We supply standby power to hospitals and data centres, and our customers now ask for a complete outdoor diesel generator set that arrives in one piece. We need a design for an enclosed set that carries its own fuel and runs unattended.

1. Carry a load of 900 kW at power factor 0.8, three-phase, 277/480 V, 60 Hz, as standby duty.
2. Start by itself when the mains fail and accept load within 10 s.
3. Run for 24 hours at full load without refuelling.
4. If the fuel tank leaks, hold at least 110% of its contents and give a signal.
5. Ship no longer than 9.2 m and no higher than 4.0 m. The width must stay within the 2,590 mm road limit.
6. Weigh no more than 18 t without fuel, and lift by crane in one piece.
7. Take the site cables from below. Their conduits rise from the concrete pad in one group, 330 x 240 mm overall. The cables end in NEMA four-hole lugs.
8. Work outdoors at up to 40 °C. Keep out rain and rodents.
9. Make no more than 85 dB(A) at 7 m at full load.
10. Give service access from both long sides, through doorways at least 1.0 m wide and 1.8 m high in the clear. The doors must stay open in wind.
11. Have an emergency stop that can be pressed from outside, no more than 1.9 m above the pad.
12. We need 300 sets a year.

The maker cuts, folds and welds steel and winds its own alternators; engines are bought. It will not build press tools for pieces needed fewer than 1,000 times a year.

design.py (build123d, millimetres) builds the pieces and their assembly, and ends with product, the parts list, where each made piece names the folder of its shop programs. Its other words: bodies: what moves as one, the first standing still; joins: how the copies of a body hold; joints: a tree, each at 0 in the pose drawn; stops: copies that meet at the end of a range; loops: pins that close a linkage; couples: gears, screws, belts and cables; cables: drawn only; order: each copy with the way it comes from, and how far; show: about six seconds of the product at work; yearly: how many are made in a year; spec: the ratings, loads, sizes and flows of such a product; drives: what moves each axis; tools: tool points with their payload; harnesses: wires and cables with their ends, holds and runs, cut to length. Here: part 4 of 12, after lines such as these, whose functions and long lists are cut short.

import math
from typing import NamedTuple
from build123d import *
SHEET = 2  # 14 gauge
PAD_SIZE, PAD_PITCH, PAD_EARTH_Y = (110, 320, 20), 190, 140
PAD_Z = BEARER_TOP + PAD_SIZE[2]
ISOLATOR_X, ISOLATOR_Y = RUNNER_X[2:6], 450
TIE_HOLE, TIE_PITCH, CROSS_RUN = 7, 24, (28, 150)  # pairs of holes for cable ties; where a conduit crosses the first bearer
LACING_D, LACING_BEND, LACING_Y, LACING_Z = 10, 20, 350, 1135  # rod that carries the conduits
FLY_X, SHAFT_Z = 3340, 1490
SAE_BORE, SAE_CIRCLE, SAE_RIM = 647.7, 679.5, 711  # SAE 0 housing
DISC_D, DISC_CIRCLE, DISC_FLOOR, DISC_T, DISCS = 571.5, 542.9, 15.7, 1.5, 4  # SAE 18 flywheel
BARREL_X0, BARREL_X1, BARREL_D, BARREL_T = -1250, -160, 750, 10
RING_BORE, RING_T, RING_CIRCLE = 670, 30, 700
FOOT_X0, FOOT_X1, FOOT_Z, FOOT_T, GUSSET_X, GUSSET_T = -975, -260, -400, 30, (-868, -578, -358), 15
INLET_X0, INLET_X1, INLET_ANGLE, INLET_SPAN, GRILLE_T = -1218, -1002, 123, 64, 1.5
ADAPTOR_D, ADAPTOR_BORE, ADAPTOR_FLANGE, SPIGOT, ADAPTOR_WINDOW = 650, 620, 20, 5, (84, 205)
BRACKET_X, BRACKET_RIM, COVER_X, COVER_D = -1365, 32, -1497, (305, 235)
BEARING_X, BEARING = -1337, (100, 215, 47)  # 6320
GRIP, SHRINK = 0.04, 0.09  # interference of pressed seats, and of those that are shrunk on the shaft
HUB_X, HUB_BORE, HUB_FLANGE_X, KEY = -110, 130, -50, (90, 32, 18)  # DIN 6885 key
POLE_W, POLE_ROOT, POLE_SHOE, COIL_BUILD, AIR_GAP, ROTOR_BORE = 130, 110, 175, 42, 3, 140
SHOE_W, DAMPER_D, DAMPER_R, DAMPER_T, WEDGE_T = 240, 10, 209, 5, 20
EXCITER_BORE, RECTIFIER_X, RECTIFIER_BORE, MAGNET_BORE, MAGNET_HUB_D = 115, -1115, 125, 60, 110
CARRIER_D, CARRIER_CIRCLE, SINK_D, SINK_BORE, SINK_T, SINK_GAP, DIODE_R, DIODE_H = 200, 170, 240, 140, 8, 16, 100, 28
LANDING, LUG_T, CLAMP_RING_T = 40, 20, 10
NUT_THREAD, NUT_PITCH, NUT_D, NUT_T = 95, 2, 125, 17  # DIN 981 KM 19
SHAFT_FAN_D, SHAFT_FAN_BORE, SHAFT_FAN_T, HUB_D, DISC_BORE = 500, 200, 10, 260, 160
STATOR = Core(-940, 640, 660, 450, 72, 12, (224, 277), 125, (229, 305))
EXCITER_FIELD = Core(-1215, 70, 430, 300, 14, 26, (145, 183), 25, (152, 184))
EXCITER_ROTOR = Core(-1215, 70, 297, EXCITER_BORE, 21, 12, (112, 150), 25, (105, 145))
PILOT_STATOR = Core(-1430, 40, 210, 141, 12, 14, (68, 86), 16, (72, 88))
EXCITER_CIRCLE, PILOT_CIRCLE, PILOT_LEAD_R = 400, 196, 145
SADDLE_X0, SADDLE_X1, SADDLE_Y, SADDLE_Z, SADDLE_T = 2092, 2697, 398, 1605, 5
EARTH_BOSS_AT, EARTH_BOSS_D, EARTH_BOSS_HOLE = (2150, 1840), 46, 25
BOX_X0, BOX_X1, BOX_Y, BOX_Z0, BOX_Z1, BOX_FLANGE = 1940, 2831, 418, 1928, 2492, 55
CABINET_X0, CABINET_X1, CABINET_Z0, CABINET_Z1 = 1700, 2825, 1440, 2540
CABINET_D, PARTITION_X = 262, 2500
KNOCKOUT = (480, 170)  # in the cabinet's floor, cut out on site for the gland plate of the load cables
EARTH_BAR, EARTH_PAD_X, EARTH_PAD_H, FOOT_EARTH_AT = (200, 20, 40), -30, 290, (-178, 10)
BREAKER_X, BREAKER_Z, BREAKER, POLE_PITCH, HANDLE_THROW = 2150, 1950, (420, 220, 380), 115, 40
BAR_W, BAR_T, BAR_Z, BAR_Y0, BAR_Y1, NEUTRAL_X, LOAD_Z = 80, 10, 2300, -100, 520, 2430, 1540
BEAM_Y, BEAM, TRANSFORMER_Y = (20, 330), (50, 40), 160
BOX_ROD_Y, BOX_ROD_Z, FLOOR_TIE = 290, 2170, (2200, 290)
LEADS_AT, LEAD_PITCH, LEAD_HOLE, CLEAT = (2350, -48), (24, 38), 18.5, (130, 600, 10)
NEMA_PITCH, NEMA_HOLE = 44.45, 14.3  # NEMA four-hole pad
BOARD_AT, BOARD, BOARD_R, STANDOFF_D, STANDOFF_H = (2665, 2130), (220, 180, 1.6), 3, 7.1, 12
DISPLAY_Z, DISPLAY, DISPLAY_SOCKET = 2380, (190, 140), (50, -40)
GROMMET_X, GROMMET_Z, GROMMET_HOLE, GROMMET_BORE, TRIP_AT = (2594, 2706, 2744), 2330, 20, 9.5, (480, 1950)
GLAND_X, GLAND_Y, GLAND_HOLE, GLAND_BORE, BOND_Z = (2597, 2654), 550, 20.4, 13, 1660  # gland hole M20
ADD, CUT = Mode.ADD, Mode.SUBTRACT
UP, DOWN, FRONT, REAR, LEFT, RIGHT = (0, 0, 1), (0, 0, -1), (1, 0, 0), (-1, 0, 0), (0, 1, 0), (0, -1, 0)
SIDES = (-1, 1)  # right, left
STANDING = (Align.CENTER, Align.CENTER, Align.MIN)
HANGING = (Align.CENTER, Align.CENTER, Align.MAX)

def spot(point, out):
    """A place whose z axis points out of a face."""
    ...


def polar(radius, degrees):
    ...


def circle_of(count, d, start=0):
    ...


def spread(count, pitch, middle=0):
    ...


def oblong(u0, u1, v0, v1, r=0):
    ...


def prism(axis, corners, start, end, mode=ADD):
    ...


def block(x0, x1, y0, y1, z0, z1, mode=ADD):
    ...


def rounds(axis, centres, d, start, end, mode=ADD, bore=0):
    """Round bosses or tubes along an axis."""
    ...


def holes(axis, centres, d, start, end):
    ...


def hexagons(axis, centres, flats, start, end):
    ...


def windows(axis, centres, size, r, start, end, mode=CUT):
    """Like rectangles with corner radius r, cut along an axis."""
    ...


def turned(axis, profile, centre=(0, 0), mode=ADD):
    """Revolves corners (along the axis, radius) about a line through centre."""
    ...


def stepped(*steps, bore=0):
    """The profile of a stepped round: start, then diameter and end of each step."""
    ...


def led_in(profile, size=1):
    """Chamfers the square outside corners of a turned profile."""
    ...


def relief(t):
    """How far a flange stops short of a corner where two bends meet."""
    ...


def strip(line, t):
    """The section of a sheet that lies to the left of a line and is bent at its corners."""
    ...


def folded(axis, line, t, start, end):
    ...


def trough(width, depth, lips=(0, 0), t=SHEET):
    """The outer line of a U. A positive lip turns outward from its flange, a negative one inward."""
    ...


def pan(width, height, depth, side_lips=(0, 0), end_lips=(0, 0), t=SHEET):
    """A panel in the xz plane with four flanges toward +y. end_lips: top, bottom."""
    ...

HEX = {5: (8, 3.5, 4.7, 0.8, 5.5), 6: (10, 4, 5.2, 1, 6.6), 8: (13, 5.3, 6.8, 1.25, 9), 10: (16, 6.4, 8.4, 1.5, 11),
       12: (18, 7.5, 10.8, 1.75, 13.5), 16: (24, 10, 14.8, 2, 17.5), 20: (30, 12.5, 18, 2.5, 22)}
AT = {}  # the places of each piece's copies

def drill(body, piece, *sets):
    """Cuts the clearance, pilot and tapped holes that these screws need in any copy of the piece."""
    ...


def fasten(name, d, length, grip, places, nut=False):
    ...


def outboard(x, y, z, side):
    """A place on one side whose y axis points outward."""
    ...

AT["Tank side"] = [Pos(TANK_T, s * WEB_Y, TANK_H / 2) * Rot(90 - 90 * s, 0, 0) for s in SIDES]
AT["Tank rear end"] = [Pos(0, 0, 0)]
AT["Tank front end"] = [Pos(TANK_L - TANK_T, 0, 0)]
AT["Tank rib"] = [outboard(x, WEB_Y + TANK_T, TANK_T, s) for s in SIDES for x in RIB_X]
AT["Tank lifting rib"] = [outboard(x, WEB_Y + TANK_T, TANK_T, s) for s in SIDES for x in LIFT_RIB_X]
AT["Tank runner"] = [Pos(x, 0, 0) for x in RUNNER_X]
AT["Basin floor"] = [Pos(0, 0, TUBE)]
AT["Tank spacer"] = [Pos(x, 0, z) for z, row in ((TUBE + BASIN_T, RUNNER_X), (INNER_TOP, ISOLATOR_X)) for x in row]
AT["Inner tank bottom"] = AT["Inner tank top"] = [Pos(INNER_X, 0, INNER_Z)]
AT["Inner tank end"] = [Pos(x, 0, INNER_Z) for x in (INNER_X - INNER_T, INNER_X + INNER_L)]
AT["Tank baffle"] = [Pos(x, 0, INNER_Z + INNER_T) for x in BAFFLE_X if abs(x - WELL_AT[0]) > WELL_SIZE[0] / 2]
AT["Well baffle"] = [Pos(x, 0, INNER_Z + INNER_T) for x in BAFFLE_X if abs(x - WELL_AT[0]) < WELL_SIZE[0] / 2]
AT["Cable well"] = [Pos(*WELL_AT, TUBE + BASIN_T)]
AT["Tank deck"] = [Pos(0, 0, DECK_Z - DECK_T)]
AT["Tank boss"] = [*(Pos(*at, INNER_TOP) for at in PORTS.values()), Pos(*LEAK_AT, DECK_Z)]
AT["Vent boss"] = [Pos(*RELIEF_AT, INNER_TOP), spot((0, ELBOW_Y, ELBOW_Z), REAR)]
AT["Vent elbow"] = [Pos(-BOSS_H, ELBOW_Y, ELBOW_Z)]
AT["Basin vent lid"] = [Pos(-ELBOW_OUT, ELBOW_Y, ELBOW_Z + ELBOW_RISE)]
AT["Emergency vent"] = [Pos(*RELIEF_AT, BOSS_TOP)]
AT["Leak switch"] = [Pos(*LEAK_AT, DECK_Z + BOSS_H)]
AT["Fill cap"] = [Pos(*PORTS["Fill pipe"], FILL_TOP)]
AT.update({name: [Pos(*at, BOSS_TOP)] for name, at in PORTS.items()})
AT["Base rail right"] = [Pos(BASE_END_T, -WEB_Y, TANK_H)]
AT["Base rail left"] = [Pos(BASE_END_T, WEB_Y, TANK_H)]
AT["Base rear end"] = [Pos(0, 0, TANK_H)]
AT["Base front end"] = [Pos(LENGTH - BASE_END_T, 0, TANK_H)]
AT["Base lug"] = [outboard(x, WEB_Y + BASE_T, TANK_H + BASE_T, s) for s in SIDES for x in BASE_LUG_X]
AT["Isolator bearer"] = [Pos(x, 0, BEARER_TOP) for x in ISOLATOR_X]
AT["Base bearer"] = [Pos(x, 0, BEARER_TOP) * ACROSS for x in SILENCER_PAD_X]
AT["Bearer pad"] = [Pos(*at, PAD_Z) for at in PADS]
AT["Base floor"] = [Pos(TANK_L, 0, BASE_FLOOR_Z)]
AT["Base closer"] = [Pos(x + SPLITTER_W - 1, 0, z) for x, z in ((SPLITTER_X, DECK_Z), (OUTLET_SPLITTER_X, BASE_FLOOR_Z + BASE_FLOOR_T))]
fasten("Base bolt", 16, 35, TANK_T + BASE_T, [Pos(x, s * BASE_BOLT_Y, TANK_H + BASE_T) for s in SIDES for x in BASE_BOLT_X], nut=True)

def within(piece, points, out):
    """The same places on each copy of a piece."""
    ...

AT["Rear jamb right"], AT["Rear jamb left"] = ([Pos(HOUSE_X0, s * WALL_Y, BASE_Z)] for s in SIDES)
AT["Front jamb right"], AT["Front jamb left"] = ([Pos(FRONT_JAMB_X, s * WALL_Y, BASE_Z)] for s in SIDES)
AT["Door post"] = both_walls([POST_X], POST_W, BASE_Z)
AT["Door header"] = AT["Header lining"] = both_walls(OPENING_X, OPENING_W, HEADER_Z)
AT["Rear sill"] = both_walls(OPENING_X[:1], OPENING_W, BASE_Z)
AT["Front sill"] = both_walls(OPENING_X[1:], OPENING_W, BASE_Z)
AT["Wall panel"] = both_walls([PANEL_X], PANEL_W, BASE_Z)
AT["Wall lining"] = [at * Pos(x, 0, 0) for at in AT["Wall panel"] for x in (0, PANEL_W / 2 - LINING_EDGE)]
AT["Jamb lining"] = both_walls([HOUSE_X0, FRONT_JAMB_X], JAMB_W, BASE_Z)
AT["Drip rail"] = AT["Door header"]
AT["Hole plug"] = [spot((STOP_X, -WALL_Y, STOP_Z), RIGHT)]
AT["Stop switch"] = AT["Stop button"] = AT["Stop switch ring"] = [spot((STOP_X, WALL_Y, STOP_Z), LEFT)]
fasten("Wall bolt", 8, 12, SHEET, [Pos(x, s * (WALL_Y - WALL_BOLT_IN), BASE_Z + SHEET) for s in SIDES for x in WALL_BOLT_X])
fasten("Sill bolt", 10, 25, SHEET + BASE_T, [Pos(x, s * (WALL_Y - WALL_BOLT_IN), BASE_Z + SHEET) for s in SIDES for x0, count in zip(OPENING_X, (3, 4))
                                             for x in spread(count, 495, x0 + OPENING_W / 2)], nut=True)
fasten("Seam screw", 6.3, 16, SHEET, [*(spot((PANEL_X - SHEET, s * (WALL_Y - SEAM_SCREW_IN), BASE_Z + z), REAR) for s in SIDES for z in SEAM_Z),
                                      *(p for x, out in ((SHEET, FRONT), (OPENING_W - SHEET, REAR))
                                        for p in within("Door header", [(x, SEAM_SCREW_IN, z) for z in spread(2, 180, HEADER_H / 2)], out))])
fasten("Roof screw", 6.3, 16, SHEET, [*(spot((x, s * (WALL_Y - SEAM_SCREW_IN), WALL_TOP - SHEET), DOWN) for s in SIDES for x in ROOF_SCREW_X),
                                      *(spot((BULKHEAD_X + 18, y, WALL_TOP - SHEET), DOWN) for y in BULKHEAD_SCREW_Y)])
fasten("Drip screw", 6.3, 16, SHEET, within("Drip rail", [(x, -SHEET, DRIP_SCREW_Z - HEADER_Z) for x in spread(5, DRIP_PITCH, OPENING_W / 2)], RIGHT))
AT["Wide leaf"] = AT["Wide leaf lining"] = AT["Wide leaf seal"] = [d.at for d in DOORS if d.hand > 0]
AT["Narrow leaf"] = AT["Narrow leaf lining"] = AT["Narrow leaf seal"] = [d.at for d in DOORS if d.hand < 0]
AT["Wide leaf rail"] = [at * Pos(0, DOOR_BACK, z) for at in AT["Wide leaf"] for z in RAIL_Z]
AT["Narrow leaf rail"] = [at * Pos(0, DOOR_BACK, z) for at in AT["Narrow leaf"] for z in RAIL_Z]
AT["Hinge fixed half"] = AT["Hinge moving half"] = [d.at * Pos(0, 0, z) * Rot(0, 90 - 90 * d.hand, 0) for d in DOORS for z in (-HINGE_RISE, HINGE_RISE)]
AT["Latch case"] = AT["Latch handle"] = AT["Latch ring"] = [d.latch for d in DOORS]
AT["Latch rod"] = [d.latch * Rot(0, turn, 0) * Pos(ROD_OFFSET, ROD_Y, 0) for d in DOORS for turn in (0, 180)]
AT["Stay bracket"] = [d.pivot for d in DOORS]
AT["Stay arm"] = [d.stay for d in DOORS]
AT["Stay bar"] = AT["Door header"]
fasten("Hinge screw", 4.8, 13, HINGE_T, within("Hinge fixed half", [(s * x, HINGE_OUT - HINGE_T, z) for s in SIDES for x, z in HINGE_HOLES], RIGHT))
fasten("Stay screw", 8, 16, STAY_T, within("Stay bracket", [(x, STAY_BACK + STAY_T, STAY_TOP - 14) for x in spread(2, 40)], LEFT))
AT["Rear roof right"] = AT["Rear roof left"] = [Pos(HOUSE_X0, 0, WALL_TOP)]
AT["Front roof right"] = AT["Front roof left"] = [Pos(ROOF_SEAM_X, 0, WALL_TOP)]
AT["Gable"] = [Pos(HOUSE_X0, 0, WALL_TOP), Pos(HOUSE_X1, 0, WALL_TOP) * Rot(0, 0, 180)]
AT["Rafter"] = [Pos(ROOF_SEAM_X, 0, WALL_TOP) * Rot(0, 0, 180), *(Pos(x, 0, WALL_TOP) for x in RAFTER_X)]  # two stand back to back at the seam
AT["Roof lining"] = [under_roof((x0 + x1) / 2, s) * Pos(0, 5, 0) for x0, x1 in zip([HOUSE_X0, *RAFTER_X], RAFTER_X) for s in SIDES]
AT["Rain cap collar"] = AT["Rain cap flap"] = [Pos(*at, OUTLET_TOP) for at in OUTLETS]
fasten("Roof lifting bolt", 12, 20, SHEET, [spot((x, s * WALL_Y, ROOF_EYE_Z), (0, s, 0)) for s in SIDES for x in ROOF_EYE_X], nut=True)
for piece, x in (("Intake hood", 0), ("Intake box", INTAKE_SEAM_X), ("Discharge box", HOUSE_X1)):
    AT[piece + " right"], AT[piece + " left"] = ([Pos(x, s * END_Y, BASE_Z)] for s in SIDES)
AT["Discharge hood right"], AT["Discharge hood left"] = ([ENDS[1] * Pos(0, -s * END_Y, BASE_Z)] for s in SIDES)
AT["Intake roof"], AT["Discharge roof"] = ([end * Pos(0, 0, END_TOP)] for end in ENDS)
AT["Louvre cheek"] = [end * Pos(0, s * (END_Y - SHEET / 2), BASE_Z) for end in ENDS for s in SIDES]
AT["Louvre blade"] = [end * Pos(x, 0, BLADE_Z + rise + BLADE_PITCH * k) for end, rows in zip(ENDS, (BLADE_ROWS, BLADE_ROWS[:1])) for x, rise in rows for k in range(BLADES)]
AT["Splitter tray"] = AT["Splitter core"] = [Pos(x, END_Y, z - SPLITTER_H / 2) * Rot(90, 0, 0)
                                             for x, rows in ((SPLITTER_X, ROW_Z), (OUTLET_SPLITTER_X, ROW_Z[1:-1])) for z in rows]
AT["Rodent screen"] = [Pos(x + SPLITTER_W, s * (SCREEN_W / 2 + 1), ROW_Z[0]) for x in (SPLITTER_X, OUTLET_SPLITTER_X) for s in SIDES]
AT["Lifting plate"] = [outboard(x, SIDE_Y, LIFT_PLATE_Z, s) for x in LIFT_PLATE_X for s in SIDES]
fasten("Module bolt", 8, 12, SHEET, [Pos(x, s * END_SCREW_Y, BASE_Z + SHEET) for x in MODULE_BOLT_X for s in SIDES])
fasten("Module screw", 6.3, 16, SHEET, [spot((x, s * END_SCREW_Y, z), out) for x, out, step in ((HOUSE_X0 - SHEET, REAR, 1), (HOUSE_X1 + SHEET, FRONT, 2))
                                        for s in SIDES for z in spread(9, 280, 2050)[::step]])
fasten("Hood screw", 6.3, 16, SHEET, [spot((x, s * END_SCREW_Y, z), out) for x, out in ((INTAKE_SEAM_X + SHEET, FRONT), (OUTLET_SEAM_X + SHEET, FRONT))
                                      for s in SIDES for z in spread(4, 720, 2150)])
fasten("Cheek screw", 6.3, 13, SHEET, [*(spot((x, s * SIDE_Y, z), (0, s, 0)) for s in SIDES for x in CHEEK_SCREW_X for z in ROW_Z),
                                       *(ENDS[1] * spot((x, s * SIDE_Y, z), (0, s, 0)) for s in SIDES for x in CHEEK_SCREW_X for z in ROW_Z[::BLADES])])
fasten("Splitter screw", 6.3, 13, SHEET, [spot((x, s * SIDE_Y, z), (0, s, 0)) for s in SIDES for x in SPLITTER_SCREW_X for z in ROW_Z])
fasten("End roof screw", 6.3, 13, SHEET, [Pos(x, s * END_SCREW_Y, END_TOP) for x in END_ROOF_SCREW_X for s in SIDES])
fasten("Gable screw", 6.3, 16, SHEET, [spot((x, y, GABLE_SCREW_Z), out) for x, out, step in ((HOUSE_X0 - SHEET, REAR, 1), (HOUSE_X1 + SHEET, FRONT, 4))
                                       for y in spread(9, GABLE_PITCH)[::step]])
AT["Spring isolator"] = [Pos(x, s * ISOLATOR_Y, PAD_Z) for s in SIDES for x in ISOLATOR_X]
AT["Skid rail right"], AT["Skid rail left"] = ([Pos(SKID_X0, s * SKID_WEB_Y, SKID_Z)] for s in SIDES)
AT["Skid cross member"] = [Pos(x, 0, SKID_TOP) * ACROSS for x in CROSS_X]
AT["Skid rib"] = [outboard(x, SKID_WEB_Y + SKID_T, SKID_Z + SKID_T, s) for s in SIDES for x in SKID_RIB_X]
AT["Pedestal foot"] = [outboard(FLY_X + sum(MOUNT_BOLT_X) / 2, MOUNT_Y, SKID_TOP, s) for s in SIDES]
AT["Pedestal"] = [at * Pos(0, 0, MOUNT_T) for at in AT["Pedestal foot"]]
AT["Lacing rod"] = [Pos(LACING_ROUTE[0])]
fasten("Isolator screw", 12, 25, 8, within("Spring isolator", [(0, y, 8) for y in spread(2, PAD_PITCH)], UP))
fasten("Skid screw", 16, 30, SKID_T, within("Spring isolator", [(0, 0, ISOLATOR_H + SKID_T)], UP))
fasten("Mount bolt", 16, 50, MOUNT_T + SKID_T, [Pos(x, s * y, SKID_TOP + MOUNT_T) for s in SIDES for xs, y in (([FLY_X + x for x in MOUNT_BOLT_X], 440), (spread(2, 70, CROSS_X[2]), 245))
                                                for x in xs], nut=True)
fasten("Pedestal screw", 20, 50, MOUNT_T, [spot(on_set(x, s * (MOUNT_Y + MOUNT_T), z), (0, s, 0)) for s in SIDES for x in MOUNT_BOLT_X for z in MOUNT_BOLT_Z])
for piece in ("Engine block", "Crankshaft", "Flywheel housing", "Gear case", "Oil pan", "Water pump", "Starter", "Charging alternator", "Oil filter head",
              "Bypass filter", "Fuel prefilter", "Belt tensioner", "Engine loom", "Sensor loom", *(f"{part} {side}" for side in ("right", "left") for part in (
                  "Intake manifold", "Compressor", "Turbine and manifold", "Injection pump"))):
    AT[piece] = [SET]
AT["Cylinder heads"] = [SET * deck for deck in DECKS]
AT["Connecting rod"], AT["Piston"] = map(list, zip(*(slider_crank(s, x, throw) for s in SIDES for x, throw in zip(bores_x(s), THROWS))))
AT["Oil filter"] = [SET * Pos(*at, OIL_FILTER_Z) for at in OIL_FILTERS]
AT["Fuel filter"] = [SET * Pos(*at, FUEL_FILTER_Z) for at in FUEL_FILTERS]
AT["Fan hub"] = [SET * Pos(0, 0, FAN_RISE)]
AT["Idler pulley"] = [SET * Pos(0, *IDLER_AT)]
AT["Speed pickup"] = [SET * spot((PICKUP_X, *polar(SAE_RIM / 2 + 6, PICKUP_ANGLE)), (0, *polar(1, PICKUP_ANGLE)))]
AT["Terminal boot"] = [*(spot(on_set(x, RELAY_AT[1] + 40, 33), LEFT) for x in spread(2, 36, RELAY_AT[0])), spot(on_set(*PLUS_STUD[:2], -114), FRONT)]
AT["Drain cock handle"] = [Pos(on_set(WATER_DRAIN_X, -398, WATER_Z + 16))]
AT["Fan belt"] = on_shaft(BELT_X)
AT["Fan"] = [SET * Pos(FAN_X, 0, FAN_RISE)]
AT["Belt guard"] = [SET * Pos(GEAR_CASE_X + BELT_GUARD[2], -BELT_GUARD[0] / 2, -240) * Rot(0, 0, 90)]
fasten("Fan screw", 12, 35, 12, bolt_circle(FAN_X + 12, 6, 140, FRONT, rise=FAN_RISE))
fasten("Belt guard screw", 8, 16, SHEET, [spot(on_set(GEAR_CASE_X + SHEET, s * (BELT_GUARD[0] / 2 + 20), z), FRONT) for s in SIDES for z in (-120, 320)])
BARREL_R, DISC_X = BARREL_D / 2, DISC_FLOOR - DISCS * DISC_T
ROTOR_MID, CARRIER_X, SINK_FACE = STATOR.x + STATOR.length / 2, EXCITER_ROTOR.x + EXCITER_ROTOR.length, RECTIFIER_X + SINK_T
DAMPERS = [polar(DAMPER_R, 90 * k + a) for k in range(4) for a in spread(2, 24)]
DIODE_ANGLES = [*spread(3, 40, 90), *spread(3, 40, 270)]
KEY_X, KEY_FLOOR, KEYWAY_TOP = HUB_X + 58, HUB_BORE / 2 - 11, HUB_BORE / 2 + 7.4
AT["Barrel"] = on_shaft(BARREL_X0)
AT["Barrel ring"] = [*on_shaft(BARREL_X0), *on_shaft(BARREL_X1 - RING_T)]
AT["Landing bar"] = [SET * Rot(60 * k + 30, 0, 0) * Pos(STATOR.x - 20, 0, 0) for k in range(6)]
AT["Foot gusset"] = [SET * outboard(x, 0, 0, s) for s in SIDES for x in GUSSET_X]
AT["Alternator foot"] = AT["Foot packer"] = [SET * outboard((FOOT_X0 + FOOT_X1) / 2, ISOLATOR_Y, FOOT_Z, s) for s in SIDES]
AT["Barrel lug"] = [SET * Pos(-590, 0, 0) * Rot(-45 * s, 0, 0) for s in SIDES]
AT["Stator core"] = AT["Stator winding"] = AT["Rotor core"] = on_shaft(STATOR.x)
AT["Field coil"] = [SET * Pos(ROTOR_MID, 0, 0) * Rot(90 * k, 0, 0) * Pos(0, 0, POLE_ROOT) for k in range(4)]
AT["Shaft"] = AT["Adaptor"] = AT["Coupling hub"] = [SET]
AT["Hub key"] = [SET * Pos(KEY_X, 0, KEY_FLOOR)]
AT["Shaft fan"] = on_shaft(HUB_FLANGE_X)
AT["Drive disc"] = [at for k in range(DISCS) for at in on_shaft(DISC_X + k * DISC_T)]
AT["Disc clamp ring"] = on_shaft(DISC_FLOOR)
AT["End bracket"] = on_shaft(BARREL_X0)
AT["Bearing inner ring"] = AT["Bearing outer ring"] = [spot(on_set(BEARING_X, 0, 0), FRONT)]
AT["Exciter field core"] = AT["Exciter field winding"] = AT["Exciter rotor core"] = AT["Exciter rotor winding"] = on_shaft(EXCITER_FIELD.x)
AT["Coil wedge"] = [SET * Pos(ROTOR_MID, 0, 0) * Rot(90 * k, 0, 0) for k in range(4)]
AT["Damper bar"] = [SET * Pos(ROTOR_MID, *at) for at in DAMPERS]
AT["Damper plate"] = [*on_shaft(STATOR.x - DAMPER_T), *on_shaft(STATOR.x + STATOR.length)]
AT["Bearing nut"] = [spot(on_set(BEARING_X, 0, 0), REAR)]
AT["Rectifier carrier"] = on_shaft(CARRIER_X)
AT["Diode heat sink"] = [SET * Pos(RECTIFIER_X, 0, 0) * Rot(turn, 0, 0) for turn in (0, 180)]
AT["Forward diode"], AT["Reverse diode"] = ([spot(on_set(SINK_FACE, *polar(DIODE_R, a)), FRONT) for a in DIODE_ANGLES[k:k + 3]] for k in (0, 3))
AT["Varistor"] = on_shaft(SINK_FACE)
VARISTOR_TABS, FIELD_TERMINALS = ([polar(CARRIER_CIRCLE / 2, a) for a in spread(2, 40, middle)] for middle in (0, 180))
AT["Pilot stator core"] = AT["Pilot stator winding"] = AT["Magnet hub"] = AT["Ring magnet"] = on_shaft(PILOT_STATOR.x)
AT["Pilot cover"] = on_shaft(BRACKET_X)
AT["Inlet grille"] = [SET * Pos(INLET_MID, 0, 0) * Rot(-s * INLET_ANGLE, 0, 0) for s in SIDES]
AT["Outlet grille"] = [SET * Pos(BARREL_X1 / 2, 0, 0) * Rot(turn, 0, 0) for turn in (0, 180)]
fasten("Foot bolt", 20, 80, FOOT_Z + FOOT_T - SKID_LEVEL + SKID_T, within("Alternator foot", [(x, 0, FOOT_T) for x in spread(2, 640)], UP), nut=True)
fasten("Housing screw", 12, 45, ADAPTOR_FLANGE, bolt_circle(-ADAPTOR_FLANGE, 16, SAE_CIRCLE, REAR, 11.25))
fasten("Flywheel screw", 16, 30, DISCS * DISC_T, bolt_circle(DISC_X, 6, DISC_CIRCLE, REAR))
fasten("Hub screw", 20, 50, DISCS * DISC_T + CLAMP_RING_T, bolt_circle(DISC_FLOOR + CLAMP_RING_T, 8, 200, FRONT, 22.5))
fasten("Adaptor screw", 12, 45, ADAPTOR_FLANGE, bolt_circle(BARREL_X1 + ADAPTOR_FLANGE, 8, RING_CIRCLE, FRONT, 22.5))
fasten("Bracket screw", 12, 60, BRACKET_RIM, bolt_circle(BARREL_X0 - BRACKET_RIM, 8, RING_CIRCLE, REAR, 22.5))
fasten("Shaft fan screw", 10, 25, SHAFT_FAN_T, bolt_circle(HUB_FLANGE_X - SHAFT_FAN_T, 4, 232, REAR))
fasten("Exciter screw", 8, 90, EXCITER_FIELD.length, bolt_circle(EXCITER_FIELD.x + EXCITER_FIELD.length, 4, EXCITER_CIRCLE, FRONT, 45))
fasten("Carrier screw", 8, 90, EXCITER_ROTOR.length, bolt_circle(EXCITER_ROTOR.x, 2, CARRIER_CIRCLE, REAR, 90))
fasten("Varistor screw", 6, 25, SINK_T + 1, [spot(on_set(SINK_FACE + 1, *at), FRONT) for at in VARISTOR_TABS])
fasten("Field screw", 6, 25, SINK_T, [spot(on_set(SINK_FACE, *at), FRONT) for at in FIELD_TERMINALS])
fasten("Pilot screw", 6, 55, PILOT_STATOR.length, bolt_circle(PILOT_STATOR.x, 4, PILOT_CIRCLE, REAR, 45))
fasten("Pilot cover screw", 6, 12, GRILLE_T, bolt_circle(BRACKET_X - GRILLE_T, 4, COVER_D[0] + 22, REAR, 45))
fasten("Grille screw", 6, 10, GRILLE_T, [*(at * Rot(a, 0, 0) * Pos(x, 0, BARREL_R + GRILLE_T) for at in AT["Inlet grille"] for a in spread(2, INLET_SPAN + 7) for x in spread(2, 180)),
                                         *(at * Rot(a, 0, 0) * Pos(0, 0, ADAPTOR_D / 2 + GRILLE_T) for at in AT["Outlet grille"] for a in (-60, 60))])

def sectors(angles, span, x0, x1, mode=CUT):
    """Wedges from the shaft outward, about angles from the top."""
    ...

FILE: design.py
def slotted_core(core, fixings=(), fixing_d=0):
    with BuildPart() as stack:
        with BuildSketch(Plane.YZ):
            Circle(core.outside / 2)
            Circle(core.bore / 2, mode=CUT)
            with PolarLocations(sum(core.slot_r) / 2, core.slots):
                Rectangle(core.slot_r[1] - core.slot_r[0], core.slot_w, mode=CUT)
        extrude(amount=core.length)
        if fixings:
            holes("x", fixings, fixing_d, 0, core.length)
    return stack.part


def slot_winding(core):
    inner, outer = max(core.slot_r[0], core.ends_r[0] + 1), min(core.slot_r[1], core.ends_r[1] - 1)
    with BuildPart() as winding:
        with BuildSketch(Plane.YZ.offset(-4)):
            with PolarLocations((inner + outer) / 2, core.slots):
                Rectangle(outer - inner, core.slot_w)
        extrude(amount=core.length + 8)
        for near, far in ((-4, -core.overhang), (core.length + 4, core.length + core.overhang)):
            r = core.overhang / 4
            turned("x", [(near, core.ends_r[0]), (far, core.ends_r[0], r), (far, core.ends_r[1], r), (near, core.ends_r[1])])
    return winding.part


def make_stator_core():
    return slotted_core(STATOR)


def make_stator_winding():
    return slot_winding(STATOR)


def make_exciter_field_core():
    return slotted_core(EXCITER_FIELD, circle_of(4, EXCITER_CIRCLE, 45), HEX[8][4])


def make_exciter_field_winding():
    return slot_winding(EXCITER_FIELD)


def make_exciter_rotor_core():
    return slotted_core(EXCITER_ROTOR, circle_of(2, CARRIER_CIRCLE, 90), HEX[8][4])


def make_exciter_rotor_winding():
    return slot_winding(EXCITER_ROTOR)


def make_pilot_stator_core():
    return slotted_core(PILOT_STATOR, circle_of(4, PILOT_CIRCLE, 45), HEX[6][4])


def make_pilot_stator_winding():
    return slot_winding(PILOT_STATOR)


def four_poles(length, inset, bore):
    radius = STATOR.bore / 2 - AIR_GAP - inset
    with BuildPart() as poles:
        with BuildSketch(Plane.YZ):
            Rectangle(2 * (POLE_ROOT - inset), 2 * (POLE_ROOT - inset))
            with PolarLocations(POLE_ROOT, 4):
                Rectangle(POLE_SHOE, POLE_W - 2 * inset)
            with PolarLocations(POLE_SHOE + 30, 4):
                Rectangle(60, SHOE_W - 2 * inset)
            Circle(radius, mode=Mode.INTERSECT)
            Circle(bore / 2, mode=CUT)
        extrude(amount=length)
        holes("x", DAMPERS, DAMPER_D + 0.2, 0, length)
    return poles.part


def make_rotor_core():
    return four_poles(STATOR.length, 0, ROTOR_BORE)


def make_damper_plate():
    return four_poles(DAMPER_T, 2, 170)


def make_damper_bar():
    half = STATOR.length / 2 + DAMPER_T + 2
    with BuildPart() as bar:
        rounds("x", [(0, 0)], DAMPER_D, -half, half)
    return bar.part


def make_coil_wedge():  # braces two neighbouring coils under the tips of their pole shoes
    side = POLE_W / 2 + COIL_BUILD
    half = [(side, POLE_ROOT + 8), (side, POLE_SHOE), (SHOE_W / 2 + 8, POLE_SHOE)]
    with BuildPart() as wedge:
        prism("x", half + [(z, y) for y, z in reversed(half)], -WEDGE_T / 2, WEDGE_T / 2)
    return wedge.part


def make_field_coil():
    with BuildPart() as coil:
        for grow, mode in ((COIL_BUILD, ADD), (0, CUT)):
            windows("z", [(0, 0)], (STATOR.length + 40 + 2 * grow, POLE_W + 2 * grow), 20 + grow, 0, POLE_SHOE - POLE_ROOT, mode)
    return coil.part


def key_outline(z):
    with BuildSketch(Plane.XY.offset(z)) as sketch:
        SlotOverall(*KEY[:2])
    return sketch.sketch


SHAFT_THREAD = (BEARING_X - NUT_T - 4, BEARING_X - 1)
SHAFT_STEPS = (PILOT_STATOR.x - 5, MAGNET_BORE + SHRINK, PILOT_STATOR.x + PILOT_STATOR.length, 80, SHAFT_THREAD[0], NUT_THREAD, BEARING_X + 3, BEARING[0] + GRIP / 2,
               BEARING_X + BEARING[2], 112, EXCITER_ROTOR.x - 2, EXCITER_BORE + SHRINK, CARRIER_X, RECTIFIER_BORE - 0.1, RECTIFIER_X + 40, 135, STATOR.x - 2, ROTOR_BORE + SHRINK,
               STATOR.x + STATOR.length, 160, HUB_X, HUB_BORE + SHRINK, 5)
SHAFT_PROFILE = led_in(stepped(*SHAFT_STEPS))
SHAFT_GROOVE = oblong(SHAFT_THREAD[1], BEARING_X + 3, NUT_THREAD / 2 - 1.5, NUT_THREAD / 2 + 1)  # thread undercut
HUB_PROFILE = led_in(stepped(HUB_X, SHAFT_FAN_BORE - 0.1, HUB_FLANGE_X, HUB_D, DISC_X, DISC_BORE - 0.1, DISC_FLOOR + 8, bore=HUB_BORE))
MAGNET_HUB_PROFILE = led_in(stepped(0, MAGNET_HUB_D - 0.2, PILOT_STATOR.length, bore=MAGNET_BORE))
CARRIER_PROFILE = led_in(stepped(0, CARRIER_D, RECTIFIER_X - CARRIER_X, bore=RECTIFIER_BORE))


def make_shaft():
    with BuildPart() as shaft:
        turned("x", SHAFT_PROFILE)
        turned("x", SHAFT_GROOVE, mode=CUT)
        extrude(Pos(KEY_X, 0) * key_outline(KEY_FLOOR), KEY[2], mode=CUT)
    return shaft.part


def make_hub_key():
    with BuildPart() as key:
        extrude(key_outline(0), KEY[2])
    return key.part


def make_coupling_hub():
    with BuildPart() as hub:
        turned("x", HUB_PROFILE)
        block(HUB_X, DISC_FLOOR + 8, -KEY[1] / 2, KEY[1] / 2, 0, KEYWAY_TOP, CUT)
        drill(hub, "Coupling hub", "Hub screw", "Shaft fan screw")
    return hub.part


def make_drive_disc():
    with BuildPart() as disc:
        rounds("x", [(0, 0)], DISC_D - 0.1, 0, DISC_T, bore=DISC_BORE)
        holes("x", circle_of(6, DISC_CIRCLE), HEX[16][4], 0, DISC_T)
        holes("x", circle_of(8, 200, 22.5), HEX[20][4], 0, DISC_T)
    return disc.part


def make_disc_clamp_ring():
    with BuildPart() as ring:
        rounds("x", [(0, 0)], HUB_D, 0, CLAMP_RING_T, bore=DISC_BORE + 0.5)
        drill(ring, "Disc clamp ring", "Hub screw")
    return ring.part


def shaft_fan_casting():
    with BuildPart() as fan:
        rounds("x", [(0, 0)], SHAFT_FAN_D, -SHAFT_FAN_T, 0, bore=SHAFT_FAN_BORE)
        with BuildSketch(Plane.YZ.offset(-SHAFT_FAN_T)):
            with PolarLocations(195, 12, 15):
                RectangleRounded(100, 10, 4)
        extrude(amount=-75, taper=1.5)
        web = fan.faces().filter_by(Axis.X).sort_by(SortBy.AREA)[-2]
        fillet([edge for root in web.inner_wires() if len(root.edges()) > 1 for edge in root.edges()], 3)
    return fan.part


def make_shaft_fan():
    with BuildPart() as fan:
        add(shaft_fan_casting())
        drill(fan, "Shaft fan", "Shaft fan screw")
    return fan.part


ADAPTOR_PROFILE = led_in([(x, r, 4) if r == ADAPTOR_D / 2 else (x, r) for x, r in stepped(
    BARREL_X1 - SPIGOT, RING_BORE - 0.1, BARREL_X1, BARREL_D, BARREL_X1 + ADAPTOR_FLANGE, ADAPTOR_D, -ADAPTOR_FLANGE, SAE_RIM, 0, SAE_BORE - 0.1, SPIGOT, bore=ADAPTOR_BORE)], 0.5)


def adaptor_windows(mode=CUT):
    for k in range(6):
        with BuildSketch(Plane.XY.rotated((60 * k + 30, 0, 0)).offset(ADAPTOR_BORE / 2 - 40)) as window:
            with Locations((BARREL_X1 / 2, 0)):
                RectangleRounded(*ADAPTOR_WINDOW, 15)
        extrude(window.sketch, 70, mode=mode)


def make_adaptor():
    with BuildPart() as adaptor:
        turned("x", ADAPTOR_PROFILE)
        adaptor_windows()
        drill(adaptor, "Adaptor", "Housing screw", "Adaptor screw", "Grille screw")
    return adaptor.part


BRACKET_FACE, BRACKET_SEAT, BRACKET_HUB, BRACKET_NOSE, BRACKET_EYE, BRACKET_LIP = BRACKET_X - BARREL_X0, BEARING_X - BARREL_X0 - 3, -30, 176, 64, 318
EXCITER_POST_X, PILOT_POST_X, EXCITER_POST_D, PILOT_POST_D = EXCITER_FIELD.x - BARREL_X0, PILOT_STATOR.x + PILOT_STATOR.length - BARREL_X0, 26, 16


def bracket_casting():
    """The ribbed dish, with posts for the exciter and the pilot stator."""
    spigot, seat = RING_BORE / 2 - 0.05, (BEARING[1] - GRIP) / 2  # N7
    with BuildPart() as ribs:
        with BuildSketch(Plane.YZ.offset(BRACKET_FACE)):
            with PolarLocations(220, 4, 45):
                Rectangle(230, 27)
        extrude(amount=100, taper=5)
        turned("x", [(-105, 125), (-40, 125), (-25, 320), (-54, 320)], mode=Mode.INTERSECT)
    with BuildPart() as bracket:
        turned("x", [(0, BARREL_R), (-BRACKET_RIM, BARREL_R, 6), (-BRACKET_RIM, 335), (-62, 322, 30), (BRACKET_FACE + 10, BRACKET_NOSE + 1), (BRACKET_FACE, BRACKET_NOSE),
                     (BRACKET_FACE, BRACKET_EYE), (BRACKET_SEAT, BRACKET_EYE), (BRACKET_SEAT, seat), (BRACKET_HUB - 2, seat), (BRACKET_HUB, seat + 1),
                     (BRACKET_HUB, 132), (-84, 138, 8), (-84, 178), (-48, 310, 18), (SPIGOT, BRACKET_LIP), (SPIGOT, spigot), (0, spigot)])
        add(ribs.part)
        for at in circle_of(4, EXCITER_CIRCLE, 45):
            turned("x", [(-86, 0), (-86, EXCITER_POST_D / 2 + 9), (EXCITER_POST_X, EXCITER_POST_D / 2), (EXCITER_POST_X, 0)], at)
        fillet(bracket.edges().filter_by(GeomType.BSPLINE).filter_by(lambda edge: edge.is_interior), 3)
        rounds("x", circle_of(4, PILOT_CIRCLE, 45), PILOT_POST_D, PILOT_POST_X, BRACKET_FACE)
    return bracket.part


def make_end_bracket():
    with BuildPart() as bracket:
        add(bracket_casting())
        holes("x", [(0, PILOT_LEAD_R)], 11, BRACKET_FACE, BRACKET_HUB)  # for the pilot stator's leads
        drill(bracket, "End bracket", "Bracket screw", "Exciter screw", "Pilot screw", "Pilot cover screw")
    return bracket.part


def make_bearing_inner_ring():
    with BuildPart() as ring:
        rounds("z", [(0, 0)], 136.8, 0, BEARING[2], bore=BEARING[0])
    return ring.part


def make_bearing_outer_ring():
    with BuildPart() as ring:
        rounds("z", [(0, 0)], BEARING[1], 0, BEARING[2], bore=136.9)
    return ring.part


def make_bearing_nut():
    with BuildPart() as nut:
        turned("z", led_in(stepped(0, NUT_D, NUT_T, bore=NUT_THREAD)))
        with PolarLocations(NUT_D / 2, 4):
            Box(8, 10, NUT_T, align=STANDING, mode=CUT)
    return nut.part


def make_rectifier_carrier():
    with BuildPart() as carrier:
        turned("x", CARRIER_PROFILE)
        drill(carrier, "Rectifier carrier", "Carrier screw", "Varistor screw", "Field screw")
    return carrier.part


def make_diode_heat_sink():  # one for each pole of the field supply
    with BuildPart() as sink:
        rounds("x", [(0, 0)], SINK_D, 0, SINK_T, bore=SINK_BORE)
        block(0, SINK_T, -SINK_D, SINK_D, -SINK_D, SINK_GAP / 2, CUT)
        holes("x", [polar(DIODE_R, a) for a in DIODE_ANGLES[:3]], 8, 0, SINK_T)  # M8
        drill(sink, "Diode heat sink", "Varistor screw", "Field screw")
    return sink.part


def stud_diode():  # DO-5 case
    with BuildPart() as diode:
        turned("z", stepped(-SINK_T + 0.5, 8, 0, 13, 15, 6, DIODE_H))
        hexagons("z", [(0, 0)], 17, 0, 5)
    return diode.part


def make_forward_diode():
    return stud_diode()


def make_reverse_diode():
    return stud_diode()


def make_varistor():
    y, z = VARISTOR_TABS[1]
    with BuildPart() as varistor:
        windows("x", [(y, 0)], (14, 2 * z + 14), 5, 0, 1, ADD)
        turned("x", [(1, 0), (1, 15), (15, 15, 3), (15, 0)], (y, 0))
        holes("x", VARISTOR_TABS, HEX[6][4], 0, 1)
    return varistor.part


def make_magnet_hub():
    with BuildPart() as hub:
        turned("x", MAGNET_HUB_PROFILE)
    return hub.part

def make_ring_magnet():
    with BuildPart() as magnet:
        rounds("x", [(0, 0)], PILOT_STATOR.bore - 3, 0, PILOT_STATOR.length, bore=MAGNET_HUB_D)
    return magnet.part


COVER_SECTION = strip([(-GRILLE_T, COVER_D[0] / 2 + 22), (-GRILLE_T, COVER_D[0] / 2), (COVER_X - BRACKET_X, COVER_D[1] / 2), (COVER_X - BRACKET_X, 0)], GRILLE_T)


def make_pilot_cover():
    with BuildPart() as cover:
        turned("x", COVER_SECTION)
        drill(cover, "Pilot cover", "Pilot cover screw")
    return cover.part


def grille(name, radius, width, span, angles, xs, slot):
    """A rolled sheet that lies about the top of a drum. slot: the width and the angle of each opening."""
    with BuildPart() as opening:
        prism("x", [polar(radius + out, 90 + s * slot[1] / 2) for out, s in ((-3, -1), (6, -1), (6, 1), (-3, 1))], -slot[0] / 2, slot[0] / 2)
    with BuildPart() as sheet:
        rounds("x", [(0, 0)], 2 * (radius + GRILLE_T), -width / 2, width / 2, bore=2 * radius)
        sectors([0], span, -width, width, Mode.INTERSECT)
        add([Rot(a, 0, 0) * Pos(x, 0, 0) * opening.part for a in angles for x in xs], mode=CUT)
        drill(sheet, name, "Grille screw")
    return sheet.part


def make_inlet_grille():
    rows = [a for field in spread(3, 22.5) for a in spread(7, 2.8, field)]
    return grille("Inlet grille", BARREL_R, INLET_X1 - INLET_X0 + 46, INLET_SPAN + 14, rows, spread(7, 31), (27, 2.2))


def make_outlet_grille():
    return grille("Outlet grille", ADAPTOR_D / 2, 98, 179, [s * a for s in SIDES for a in (*spread(15, 2.5, 30), *spread(7, 2.5, 80))], [0], (76, 1.8))


# ================================================================ terminal box, breaker and controls

BOX_L, BOX_H, BOX_MID = BOX_X1 - BOX_X0, BOX_Z1 - BOX_Z0, (BOX_X0 + BOX_X1) / 2
CABINET_L, CABINET_H, CABINET_FACE = CABINET_X1 - CABINET_X0, CABINET_Z1 - CABINET_Z0, BOX_Y + CABINET_D
POLES_X, CABINET_BACK = spread(3, POLE_PITCH, BREAKER_X), BOX_Y + SHEET
TAB_Z = BREAKER[2] / 2 + 50  # middle of the breaker's terminals, from its own
AT["Saddle end"] = [Pos(SADDLE_X0, SADDLE_Y, SADDLE_Z) * Rot(0, 0, -90), Pos(SADDLE_X1, -SADDLE_Y, SADDLE_Z) * Rot(0, 0, 90)]
AT["Saddle cover right"], AT["Saddle cover left"] = ([Pos(SADDLE_X0, s * (SADDLE_Y + SHEET / 2), SADDLE_Z)] for s in SIDES)
AT["Earth boss"] = [spot((EARTH_BOSS_AT[0], -SADDLE_Y - SHEET, EARTH_BOSS_AT[1]), RIGHT)]
AT["Box floor"] = [Pos(BOX_MID, 0, BOX_Z0)]
AT["Box end"] = [Pos(BOX_X0, 0, BOX_Z0), Pos(BOX_X1, 0, BOX_Z0) * Rot(0, 0, 180)]
AT["Box rail"] = [outboard(BOX_MID, BOX_Y, BOX_Z1, s) for s in SIDES]
AT["Box lid"] = [Pos(BOX_MID, 0, BOX_Z1)]
AT["Box cover"] = [Pos(BOX_MID, -BOX_Y, BOX_Z0)]
AT["Bar support"] = [Pos(BOX_MID, y, BAR_Z) for y in BEAM_Y]
AT["Box lacing rod"] = [Pos(BOX_MID, BOX_ROD_Y, BOX_ROD_Z)]
AT["Lead cleat"] = [Pos(LEADS_AT[0], 0, BOX_Z0 + SHEET)]
LEADS_X, LEADS_Y = (spread(4, pitch, middle) for pitch, middle in zip(LEAD_PITCH, LEADS_AT))
AT["Phase bar"] = [Pos(x, BAR_Y1, BAR_Z) for x in POLES_X]
AT["Neutral bar"] = [Pos(NEUTRAL_X, BAR_Y1, BAR_Z)]
AT["Load pad"] = [Pos(x, BAR_Y1, LOAD_Z) for x in POLES_X]
AT["Earth bar"] = [Pos(CABINET_X0 + 130, CABINET_BACK, LOAD_Z)]
AT["Earth pad"] = [AT["Earth bar"][0] * Pos(EARTH_PAD_X, EARTH_BAR[1], -EARTH_BAR[2] / 2)]
AT["Current transformer"] = [Pos(x, TRANSFORMER_Y, BAR_Z + BAR_T / 2) for x in POLES_X]
AT["Cabinet"] = [Pos(CABINET_X0, BOX_Y, CABINET_Z0)]
AT["Cabinet partition"] = [Pos(PARTITION_X, CABINET_BACK, CABINET_Z0)]
AT["Breaker cover"] = [Pos(CABINET_X0, CABINET_FACE, CABINET_Z0)]
AT["Control cover"] = [Pos(PARTITION_X, CABINET_FACE, CABINET_Z0)]
AT["Breaker"] = [Pos(BREAKER_X, CABINET_BACK, BREAKER_Z)]
AT["Breaker handle"] = [Pos(BREAKER_X, CABINET_FACE - 20, BREAKER_Z) * Rot(HANDLE_THROW / 2, 0, 0)]
AT["Control board"] = [Pos(BOARD_AT[0], BOX_Y + STANDOFF_H, BOARD_AT[1]) * Rot(-90, 0, 0)]
BOARD_HOLES = [(u, v) for u in spread(2, BOARD[0] - 16) for v in spread(2, BOARD[1] - 16)]
AT["Board standoff"] = within("Control board", [(*at, -STANDOFF_H) for at in BOARD_HOLES], UP)
AT["Display"] = [Pos(BOARD_AT[0], CABINET_FACE, DISPLAY_Z)]
AT["Grommet"] = [*(spot((x, CABINET_BACK, GROMMET_Z), LEFT) for x in GROMMET_X), spot((PARTITION_X + 28, *TRIP_AT), FRONT)]
AT["Cable gland"] = [spot((x, GLAND_Y, CABINET_Z0), DOWN) for x in GLAND_X]
COVER_ROW = spread(5, 173, BOX_MID)
COVER_SCREWS = [*((x, z) for x in COVER_ROW for z in (BOX_Z0 + 32, BOX_Z1 - 32)), *((x, z) for x in (BOX_X0 + 22, BOX_X1 - 22) for z in (BOX_Z1 - 32, *spread(4, 128, BOX_Z0 + BOX_H / 2)))]
fasten("Cover screw", 6.3, 16, SHEET, [spot((x, -BOX_Y - SHEET, z), RIGHT) for x, z in COVER_SCREWS])
fasten("Lid screw", 6.3, 16, SHEET, [Pos(x, s * (BOX_Y - 22), BOX_Z1 + SHEET) for s in SIDES for x in spread(5, 160, BOX_MID)])
fasten("Saddle screw", 5, 10, SHEET, [spot((x, s * (SADDLE_Y + SHEET), z), (0, s, 0)) for s in SIDES for x in (SADDLE_X0 + 18, SADDLE_X1 - 18) for z in spread(3, 132, SADDLE_Z + 155)])
fasten("Box bolt", 8, 20, SHEET + SADDLE_T, [Pos(x, s * 300, BOX_Z0 + SHEET) for s in SIDES for x in (SADDLE_X0 + 20, SADDLE_X1 - 20)], nut=True)
fasten("Support screw", 8, 25, SHEET, [spot((x, y, BAR_Z - BEAM[1] / 2), out) for x, out in ((BOX_X0, REAR), (BOX_X1, FRONT)) for y in BEAM_Y])
fasten("Cleat screw", 6.3, 19, CLEAT[2], within("Lead cleat", [(0, y, CLEAT[2]) for y in spread(2, CLEAT[1] - 36)], UP))
fasten("Bar screw", 10, 30, BAR_T, [Pos(x, y, BAR_Z + BAR_T) for x in (*POLES_X, NEUTRAL_X) for y in BEAM_Y])
fasten("Transformer screw", 6, 30, 0, within("Current transformer", [(0, 0, BAR_T / 2 + 30)], UP))
fasten("Lug bolt", 12, 35, BAR_T, [Pos(x + u, BAR_Y0 + 20, BAR_Z + BAR_T) for x in (*POLES_X, NEUTRAL_X) for u in (-20, 20)], nut=True)
fasten("Bonding screw", 10, 16, 0, [*within("Earth bar", [(40, EARTH_BAR[1], 0)], LEFT), spot((NEUTRAL_X, BAR_Y1 + BAR_T, BOND_Z), LEFT),
                                    AT["Alternator foot"][1] * Pos(*FOOT_EARTH_AT, FOOT_T), Pos(ISOLATOR_X[0], ISOLATOR_Y + PAD_EARTH_Y, PAD_Z)])
fasten("Terminal screw", 12, 30, BAR_T, [spot((x + u, BAR_Y1 + BAR_T, BREAKER_Z + z), LEFT) for z in (TAB_Z, -TAB_Z) for x in POLES_X for u in (-20, 20)])
fasten("Breaker screw", 8, 12, SHEET, [spot((x, BOX_Y, z), RIGHT) for x in spread(2, 2 * POLE_PITCH, BREAKER_X) for z in spread(2, 320, BREAKER_Z)])
fasten("Earth screw", 10, 20, SHEET, within("Earth bar", [(x, -SHEET, 0) for x in spread(2, 160)], RIGHT))
fasten("Earth pad screw", 10, 25, BAR_T, within("Earth pad", [(x, BAR_T, EARTH_BAR[2] / 2) for x in spread(2, 40)], LEFT))
fasten("Cabinet screw", 6.3, 16, SHEET, [spot((x, CABINET_BACK, z), LEFT) for x, z in (*((x, BOX_Z1 - 32) for x in COVER_ROW[::2]), *((x, BOX_Z0 + 32) for x in COVER_ROW[3:]))])
fasten("Front screw", 6.3, 16, SHEET, [spot((x, CABINET_FACE + SHEET, z), LEFT) for x in (CABINET_X0 + 16, PARTITION_X - 13, PARTITION_X + 13, CABINET_X1 - 16)
                                       for z in spread(2, 800, CABINET_Z0 + CABINET_H / 2)])
fasten("Board screw", 5, 8, BOARD[2], within("Control board", [(*at, BOARD[2]) for at in BOARD_HOLES], UP))
fasten("Display screw", 5, 10, SHEET, within("Display", [(x, SHEET, 0) for x in spread(2, DISPLAY[0] + 24)], LEFT))


def make_saddle_end():
    high, gap = BOX_Z0 - SADDLE_Z, relief(SADDLE_T)
    with BuildPart() as end:
        folded("z", trough(2 * SADDLE_Y, 36), SADDLE_T, 0, high - gap)
        folded("x", [(36, high), (0, high), (0, high - 40)], SADDLE_T, gap, 2 * SADDLE_Y - gap)
        holes("y", [(SADDLE_Y, SHAFT_Z - SADDLE_Z)], BARREL_D, 0, SADDLE_T)
        drill(end, "Saddle end", "Saddle screw", "Box bolt")
    return end.part


def make_saddle_cover_left():
    with BuildPart() as cover:
        prism("y", oblong(0, SADDLE_X1 - SADDLE_X0, 0, BOX_Z0 - SADDLE_Z - 1, 4), -SHEET / 2, SHEET / 2)
        drill(cover, "Saddle cover left", "Saddle screw")
    return cover.part


def make_saddle_cover_right():
    with BuildPart() as cover:
        add(make_saddle_cover_left())
        holes("y", [(EARTH_BOSS_AT[0] - SADDLE_X0, EARTH_BOSS_AT[1] - SADDLE_Z)], EARTH_BOSS_HOLE, -SHEET, SHEET)
    return cover.part


def make_earth_boss():
    with BuildPart() as boss:
        turned("z", led_in(stepped(-14, EARTH_BOSS_HOLE + GRIP, 0, EARTH_BOSS_D, 2), 0.5))
        hexagons("z", [(0, 0)], 30, 2, 10)
        holes("z", [(0, 0)], 16, -10, 10)  # M16
    return boss.part


def make_box_floor():
    with BuildPart() as floor:
        folded("x", [(u - BOX_Y, v) for u, v in trough(2 * BOX_Y, BOX_FLANGE)], SHEET, SHEET - BOX_L / 2, BOX_L / 2 - SHEET)
        windows("z", [(0, 0)], (480, 520), 25, 0, SHEET)  # for the leads
        holes("z", [(x - BOX_MID, FLOOR_TIE[1]) for x in spread(2, TIE_PITCH, FLOOR_TIE[0])], TIE_HOLE, 0, SHEET)
        drill(floor, "Box floor", "Box bolt", "Cleat screw", "Cover screw", "Cabinet screw")
    return floor.part


def make_box_end():
    with BuildPart() as end:
        folded("z", [(42, BOX_Y), (0, BOX_Y), (0, -BOX_Y), (42, -BOX_Y)], SHEET, BOX_FLANGE + 1, BOX_H - BOX_FLANGE - 1)
        block(0, SHEET, relief(SHEET) - BOX_Y, BOX_Y - relief(SHEET), 0, BOX_H)
        drill(end, "Box end", "Cover screw", "Support screw")
    return end.part


def make_box_rail():
    with BuildPart() as rail:
        folded("x", [(0, -BOX_FLANGE), (0, 0), (-42, 0)], SHEET, SHEET - BOX_L / 2, BOX_L / 2 - SHEET)
        drill(rail, "Box rail", "Cover screw", "Lid screw")
    return rail.part


def make_box_lid():
    with BuildPart() as lid:
        windows("z", [(0, 0)], (BOX_L, 2 * BOX_Y), 4, 0, SHEET, ADD)
        drill(lid, "Box lid", "Lid screw")
    return lid.part


def make_box_cover():
    with BuildPart() as cover:
        windows("y", [(0, BOX_H / 2)], (BOX_L, BOX_H), 6, -SHEET, 0, ADD)
        drill(cover, "Box cover", "Cover screw")
    return cover.part


def make_bar_support():
    with BuildPart() as beam:
        Box(BOX_L - 2 * SHEET, *BEAM, align=HANGING)
        drill(beam, "Bar support", "Support screw", "Bar screw")
    return beam.part


BOX_ROD_ROUTE = [(s * (BOX_L / 2 - SHEET - LACING_D / 2), 0, z) for s, z in ((-1, -90), (-1, 0), (1, 0), (1, -90))]


def make_box_lacing_rod():  # square bar whose legs lie on the ends of the box
    with BuildPart() as rod:
        with BuildLine():
            FilletPolyline(*BOX_ROD_ROUTE, radius=LACING_BEND)
        with BuildSketch(Plane(BOX_ROD_ROUTE[0])):
            Rectangle(LACING_D, LACING_D)
        sweep()
    return rod.part


def make_lead_cleat():  # braces the stator's leads against the forces of a short circuit
    with BuildPart() as cleat:
        windows("z", [(0, 0)], CLEAT[:2], 8, 0, CLEAT[2], ADD)
        holes("z", [(x - LEADS_AT[0], y) for x in LEADS_X for y in LEADS_Y], LEAD_HOLE, 0, CLEAT[2])
        drill(cleat, "Lead cleat", "Cleat screw")
    return cleat.part


def nema_holes(end):
    holes("y", [(x, end + 16 + z) for x in spread(2, NEMA_PITCH) for z in (0, NEMA_PITCH)], NEMA_HOLE, 0, BAR_T)


def bent_bar(drop):
    """A bar from the stator's lugs across the terminal box, and down into the cabinet."""
    folded("x", [(BAR_Y0 - BAR_Y1, 0), (0, 0), (0, -drop)], BAR_T, -BAR_W / 2, BAR_W / 2)
    holes("z", [(x, BAR_Y0 - BAR_Y1 + y) for x in (-20, 20) for y in (20, 60)], HEX[12][4], 0, BAR_T)  # bar end 80


def make_phase_bar():
    with BuildPart() as bar:
        bent_bar(BAR_Z - BREAKER_Z - TAB_Z + 40)
        drill(bar, "Phase bar", "Bar screw", "Terminal screw")
    return bar.part


def make_neutral_bar():
    with BuildPart() as bar:
        bent_bar(BAR_Z - LOAD_Z)
        nema_holes(LOAD_Z - BAR_Z)
        holes("y", [(0, BOND_Z - BAR_Z)], 10, 0, BAR_T)  # M10
        drill(bar, "Neutral bar", "Bar screw")
    return bar.part


def make_load_pad():
    with BuildPart() as pad:
        block(-BAR_W / 2, BAR_W / 2, 0, BAR_T, 0, BREAKER_Z - TAB_Z + 40 - LOAD_Z)
        nema_holes(0)
        drill(pad, "Load pad", "Terminal screw")
    return pad.part


def make_earth_bar():
    with BuildPart() as bar:
        Box(*EARTH_BAR, align=(Align.CENTER, Align.MIN, Align.CENTER))
        holes("y", [(x, 0) for x in (-80, *spread(2, 40, EARTH_PAD_X), 40, 80)], 10, 0, EARTH_BAR[1])  # M10
    return bar.part


def make_earth_pad():  # holds the site's earth lug high enough for its cable to bend
    with BuildPart() as pad:
        block(-BAR_W / 2, BAR_W / 2, 0, BAR_T, 0, EARTH_PAD_H)
        nema_holes(EARTH_PAD_H - 32 - NEMA_PITCH)
        drill(pad, "Earth pad", "Earth pad screw")
    return pad.part


def make_current_transformer():
    with BuildPart() as transformer:
        windows("y", [(0, 0)], (108, 68), 10, -25, 25, ADD)
        block(-BAR_W / 2 - 1, BAR_W / 2 + 1, -25, 25, -BAR_T / 2, BAR_T / 2 + 2, CUT)  # CT window
        holes("z", [(0, 0)], 6, 0, 34)
    return transformer.part


def make_cabinet():
    with BuildPart() as cabinet:
        pan(CABINET_L, CABINET_H, CABINET_D, side_lips=(-30, -30))
        prism("y", oblong(POLES_X[0] - 70 - CABINET_X0, NEUTRAL_X + 66 - CABINET_X0, BAR_Z - 60 - CABINET_Z0, BAR_Z + 70 - CABINET_Z0, 15), 0, SHEET, CUT)
        entry_x, (long, wide) = (POLES_X[0] + NEUTRAL_X) / 2 - CABINET_X0, KNOCKOUT
        windows("z", [(entry_x, y) for y in spread(2, wide, CABINET_D / 2)], (long - 20, 3), 1, 0, SHEET)
        windows("z", [(x, CABINET_D / 2) for x in spread(2, long, entry_x)], (3, wide - 20), 1, 0, SHEET)
        holes("y", [(BOARD_AT[0] - CABINET_X0 + u, BOARD_AT[1] - CABINET_Z0 + v) for u, v in BOARD_HOLES], STANDOFF_D, 0, SHEET)
        holes("y", [(x - CABINET_X0, GROMMET_Z - CABINET_Z0) for x in GROMMET_X], GROMMET_HOLE, 0, SHEET)
        holes("z", [(x - CABINET_X0, GLAND_Y - BOX_Y) for x in GLAND_X], GLAND_HOLE, 0, SHEET)
        windows("z", [(x - CABINET_X0, CABINET_D / 2) for x in spread(12, 30, BREAKER_X)], (8, 120), 3, CABINET_H - SHEET, CABINET_H)  # vents over the arc chutes
        drill(cabinet, "Cabinet", "Breaker screw", "Earth screw", "Cabinet screw", "Front screw")
    return cabinet.part


def make_cabinet_partition():
    depth = CABINET_D - SHEET
    with BuildPart() as partition:
        folded("z", [(28, 0), (28, depth), (-28, depth)], SHEET, 5, CABINET_H - 5)
        holes("x", [(TRIP_AT[0] - CABINET_BACK, TRIP_AT[1] - CABINET_Z0)], GROMMET_HOLE, 0, 28)
        drill(partition, "Cabinet partition", "Front screw")
    return partition.part
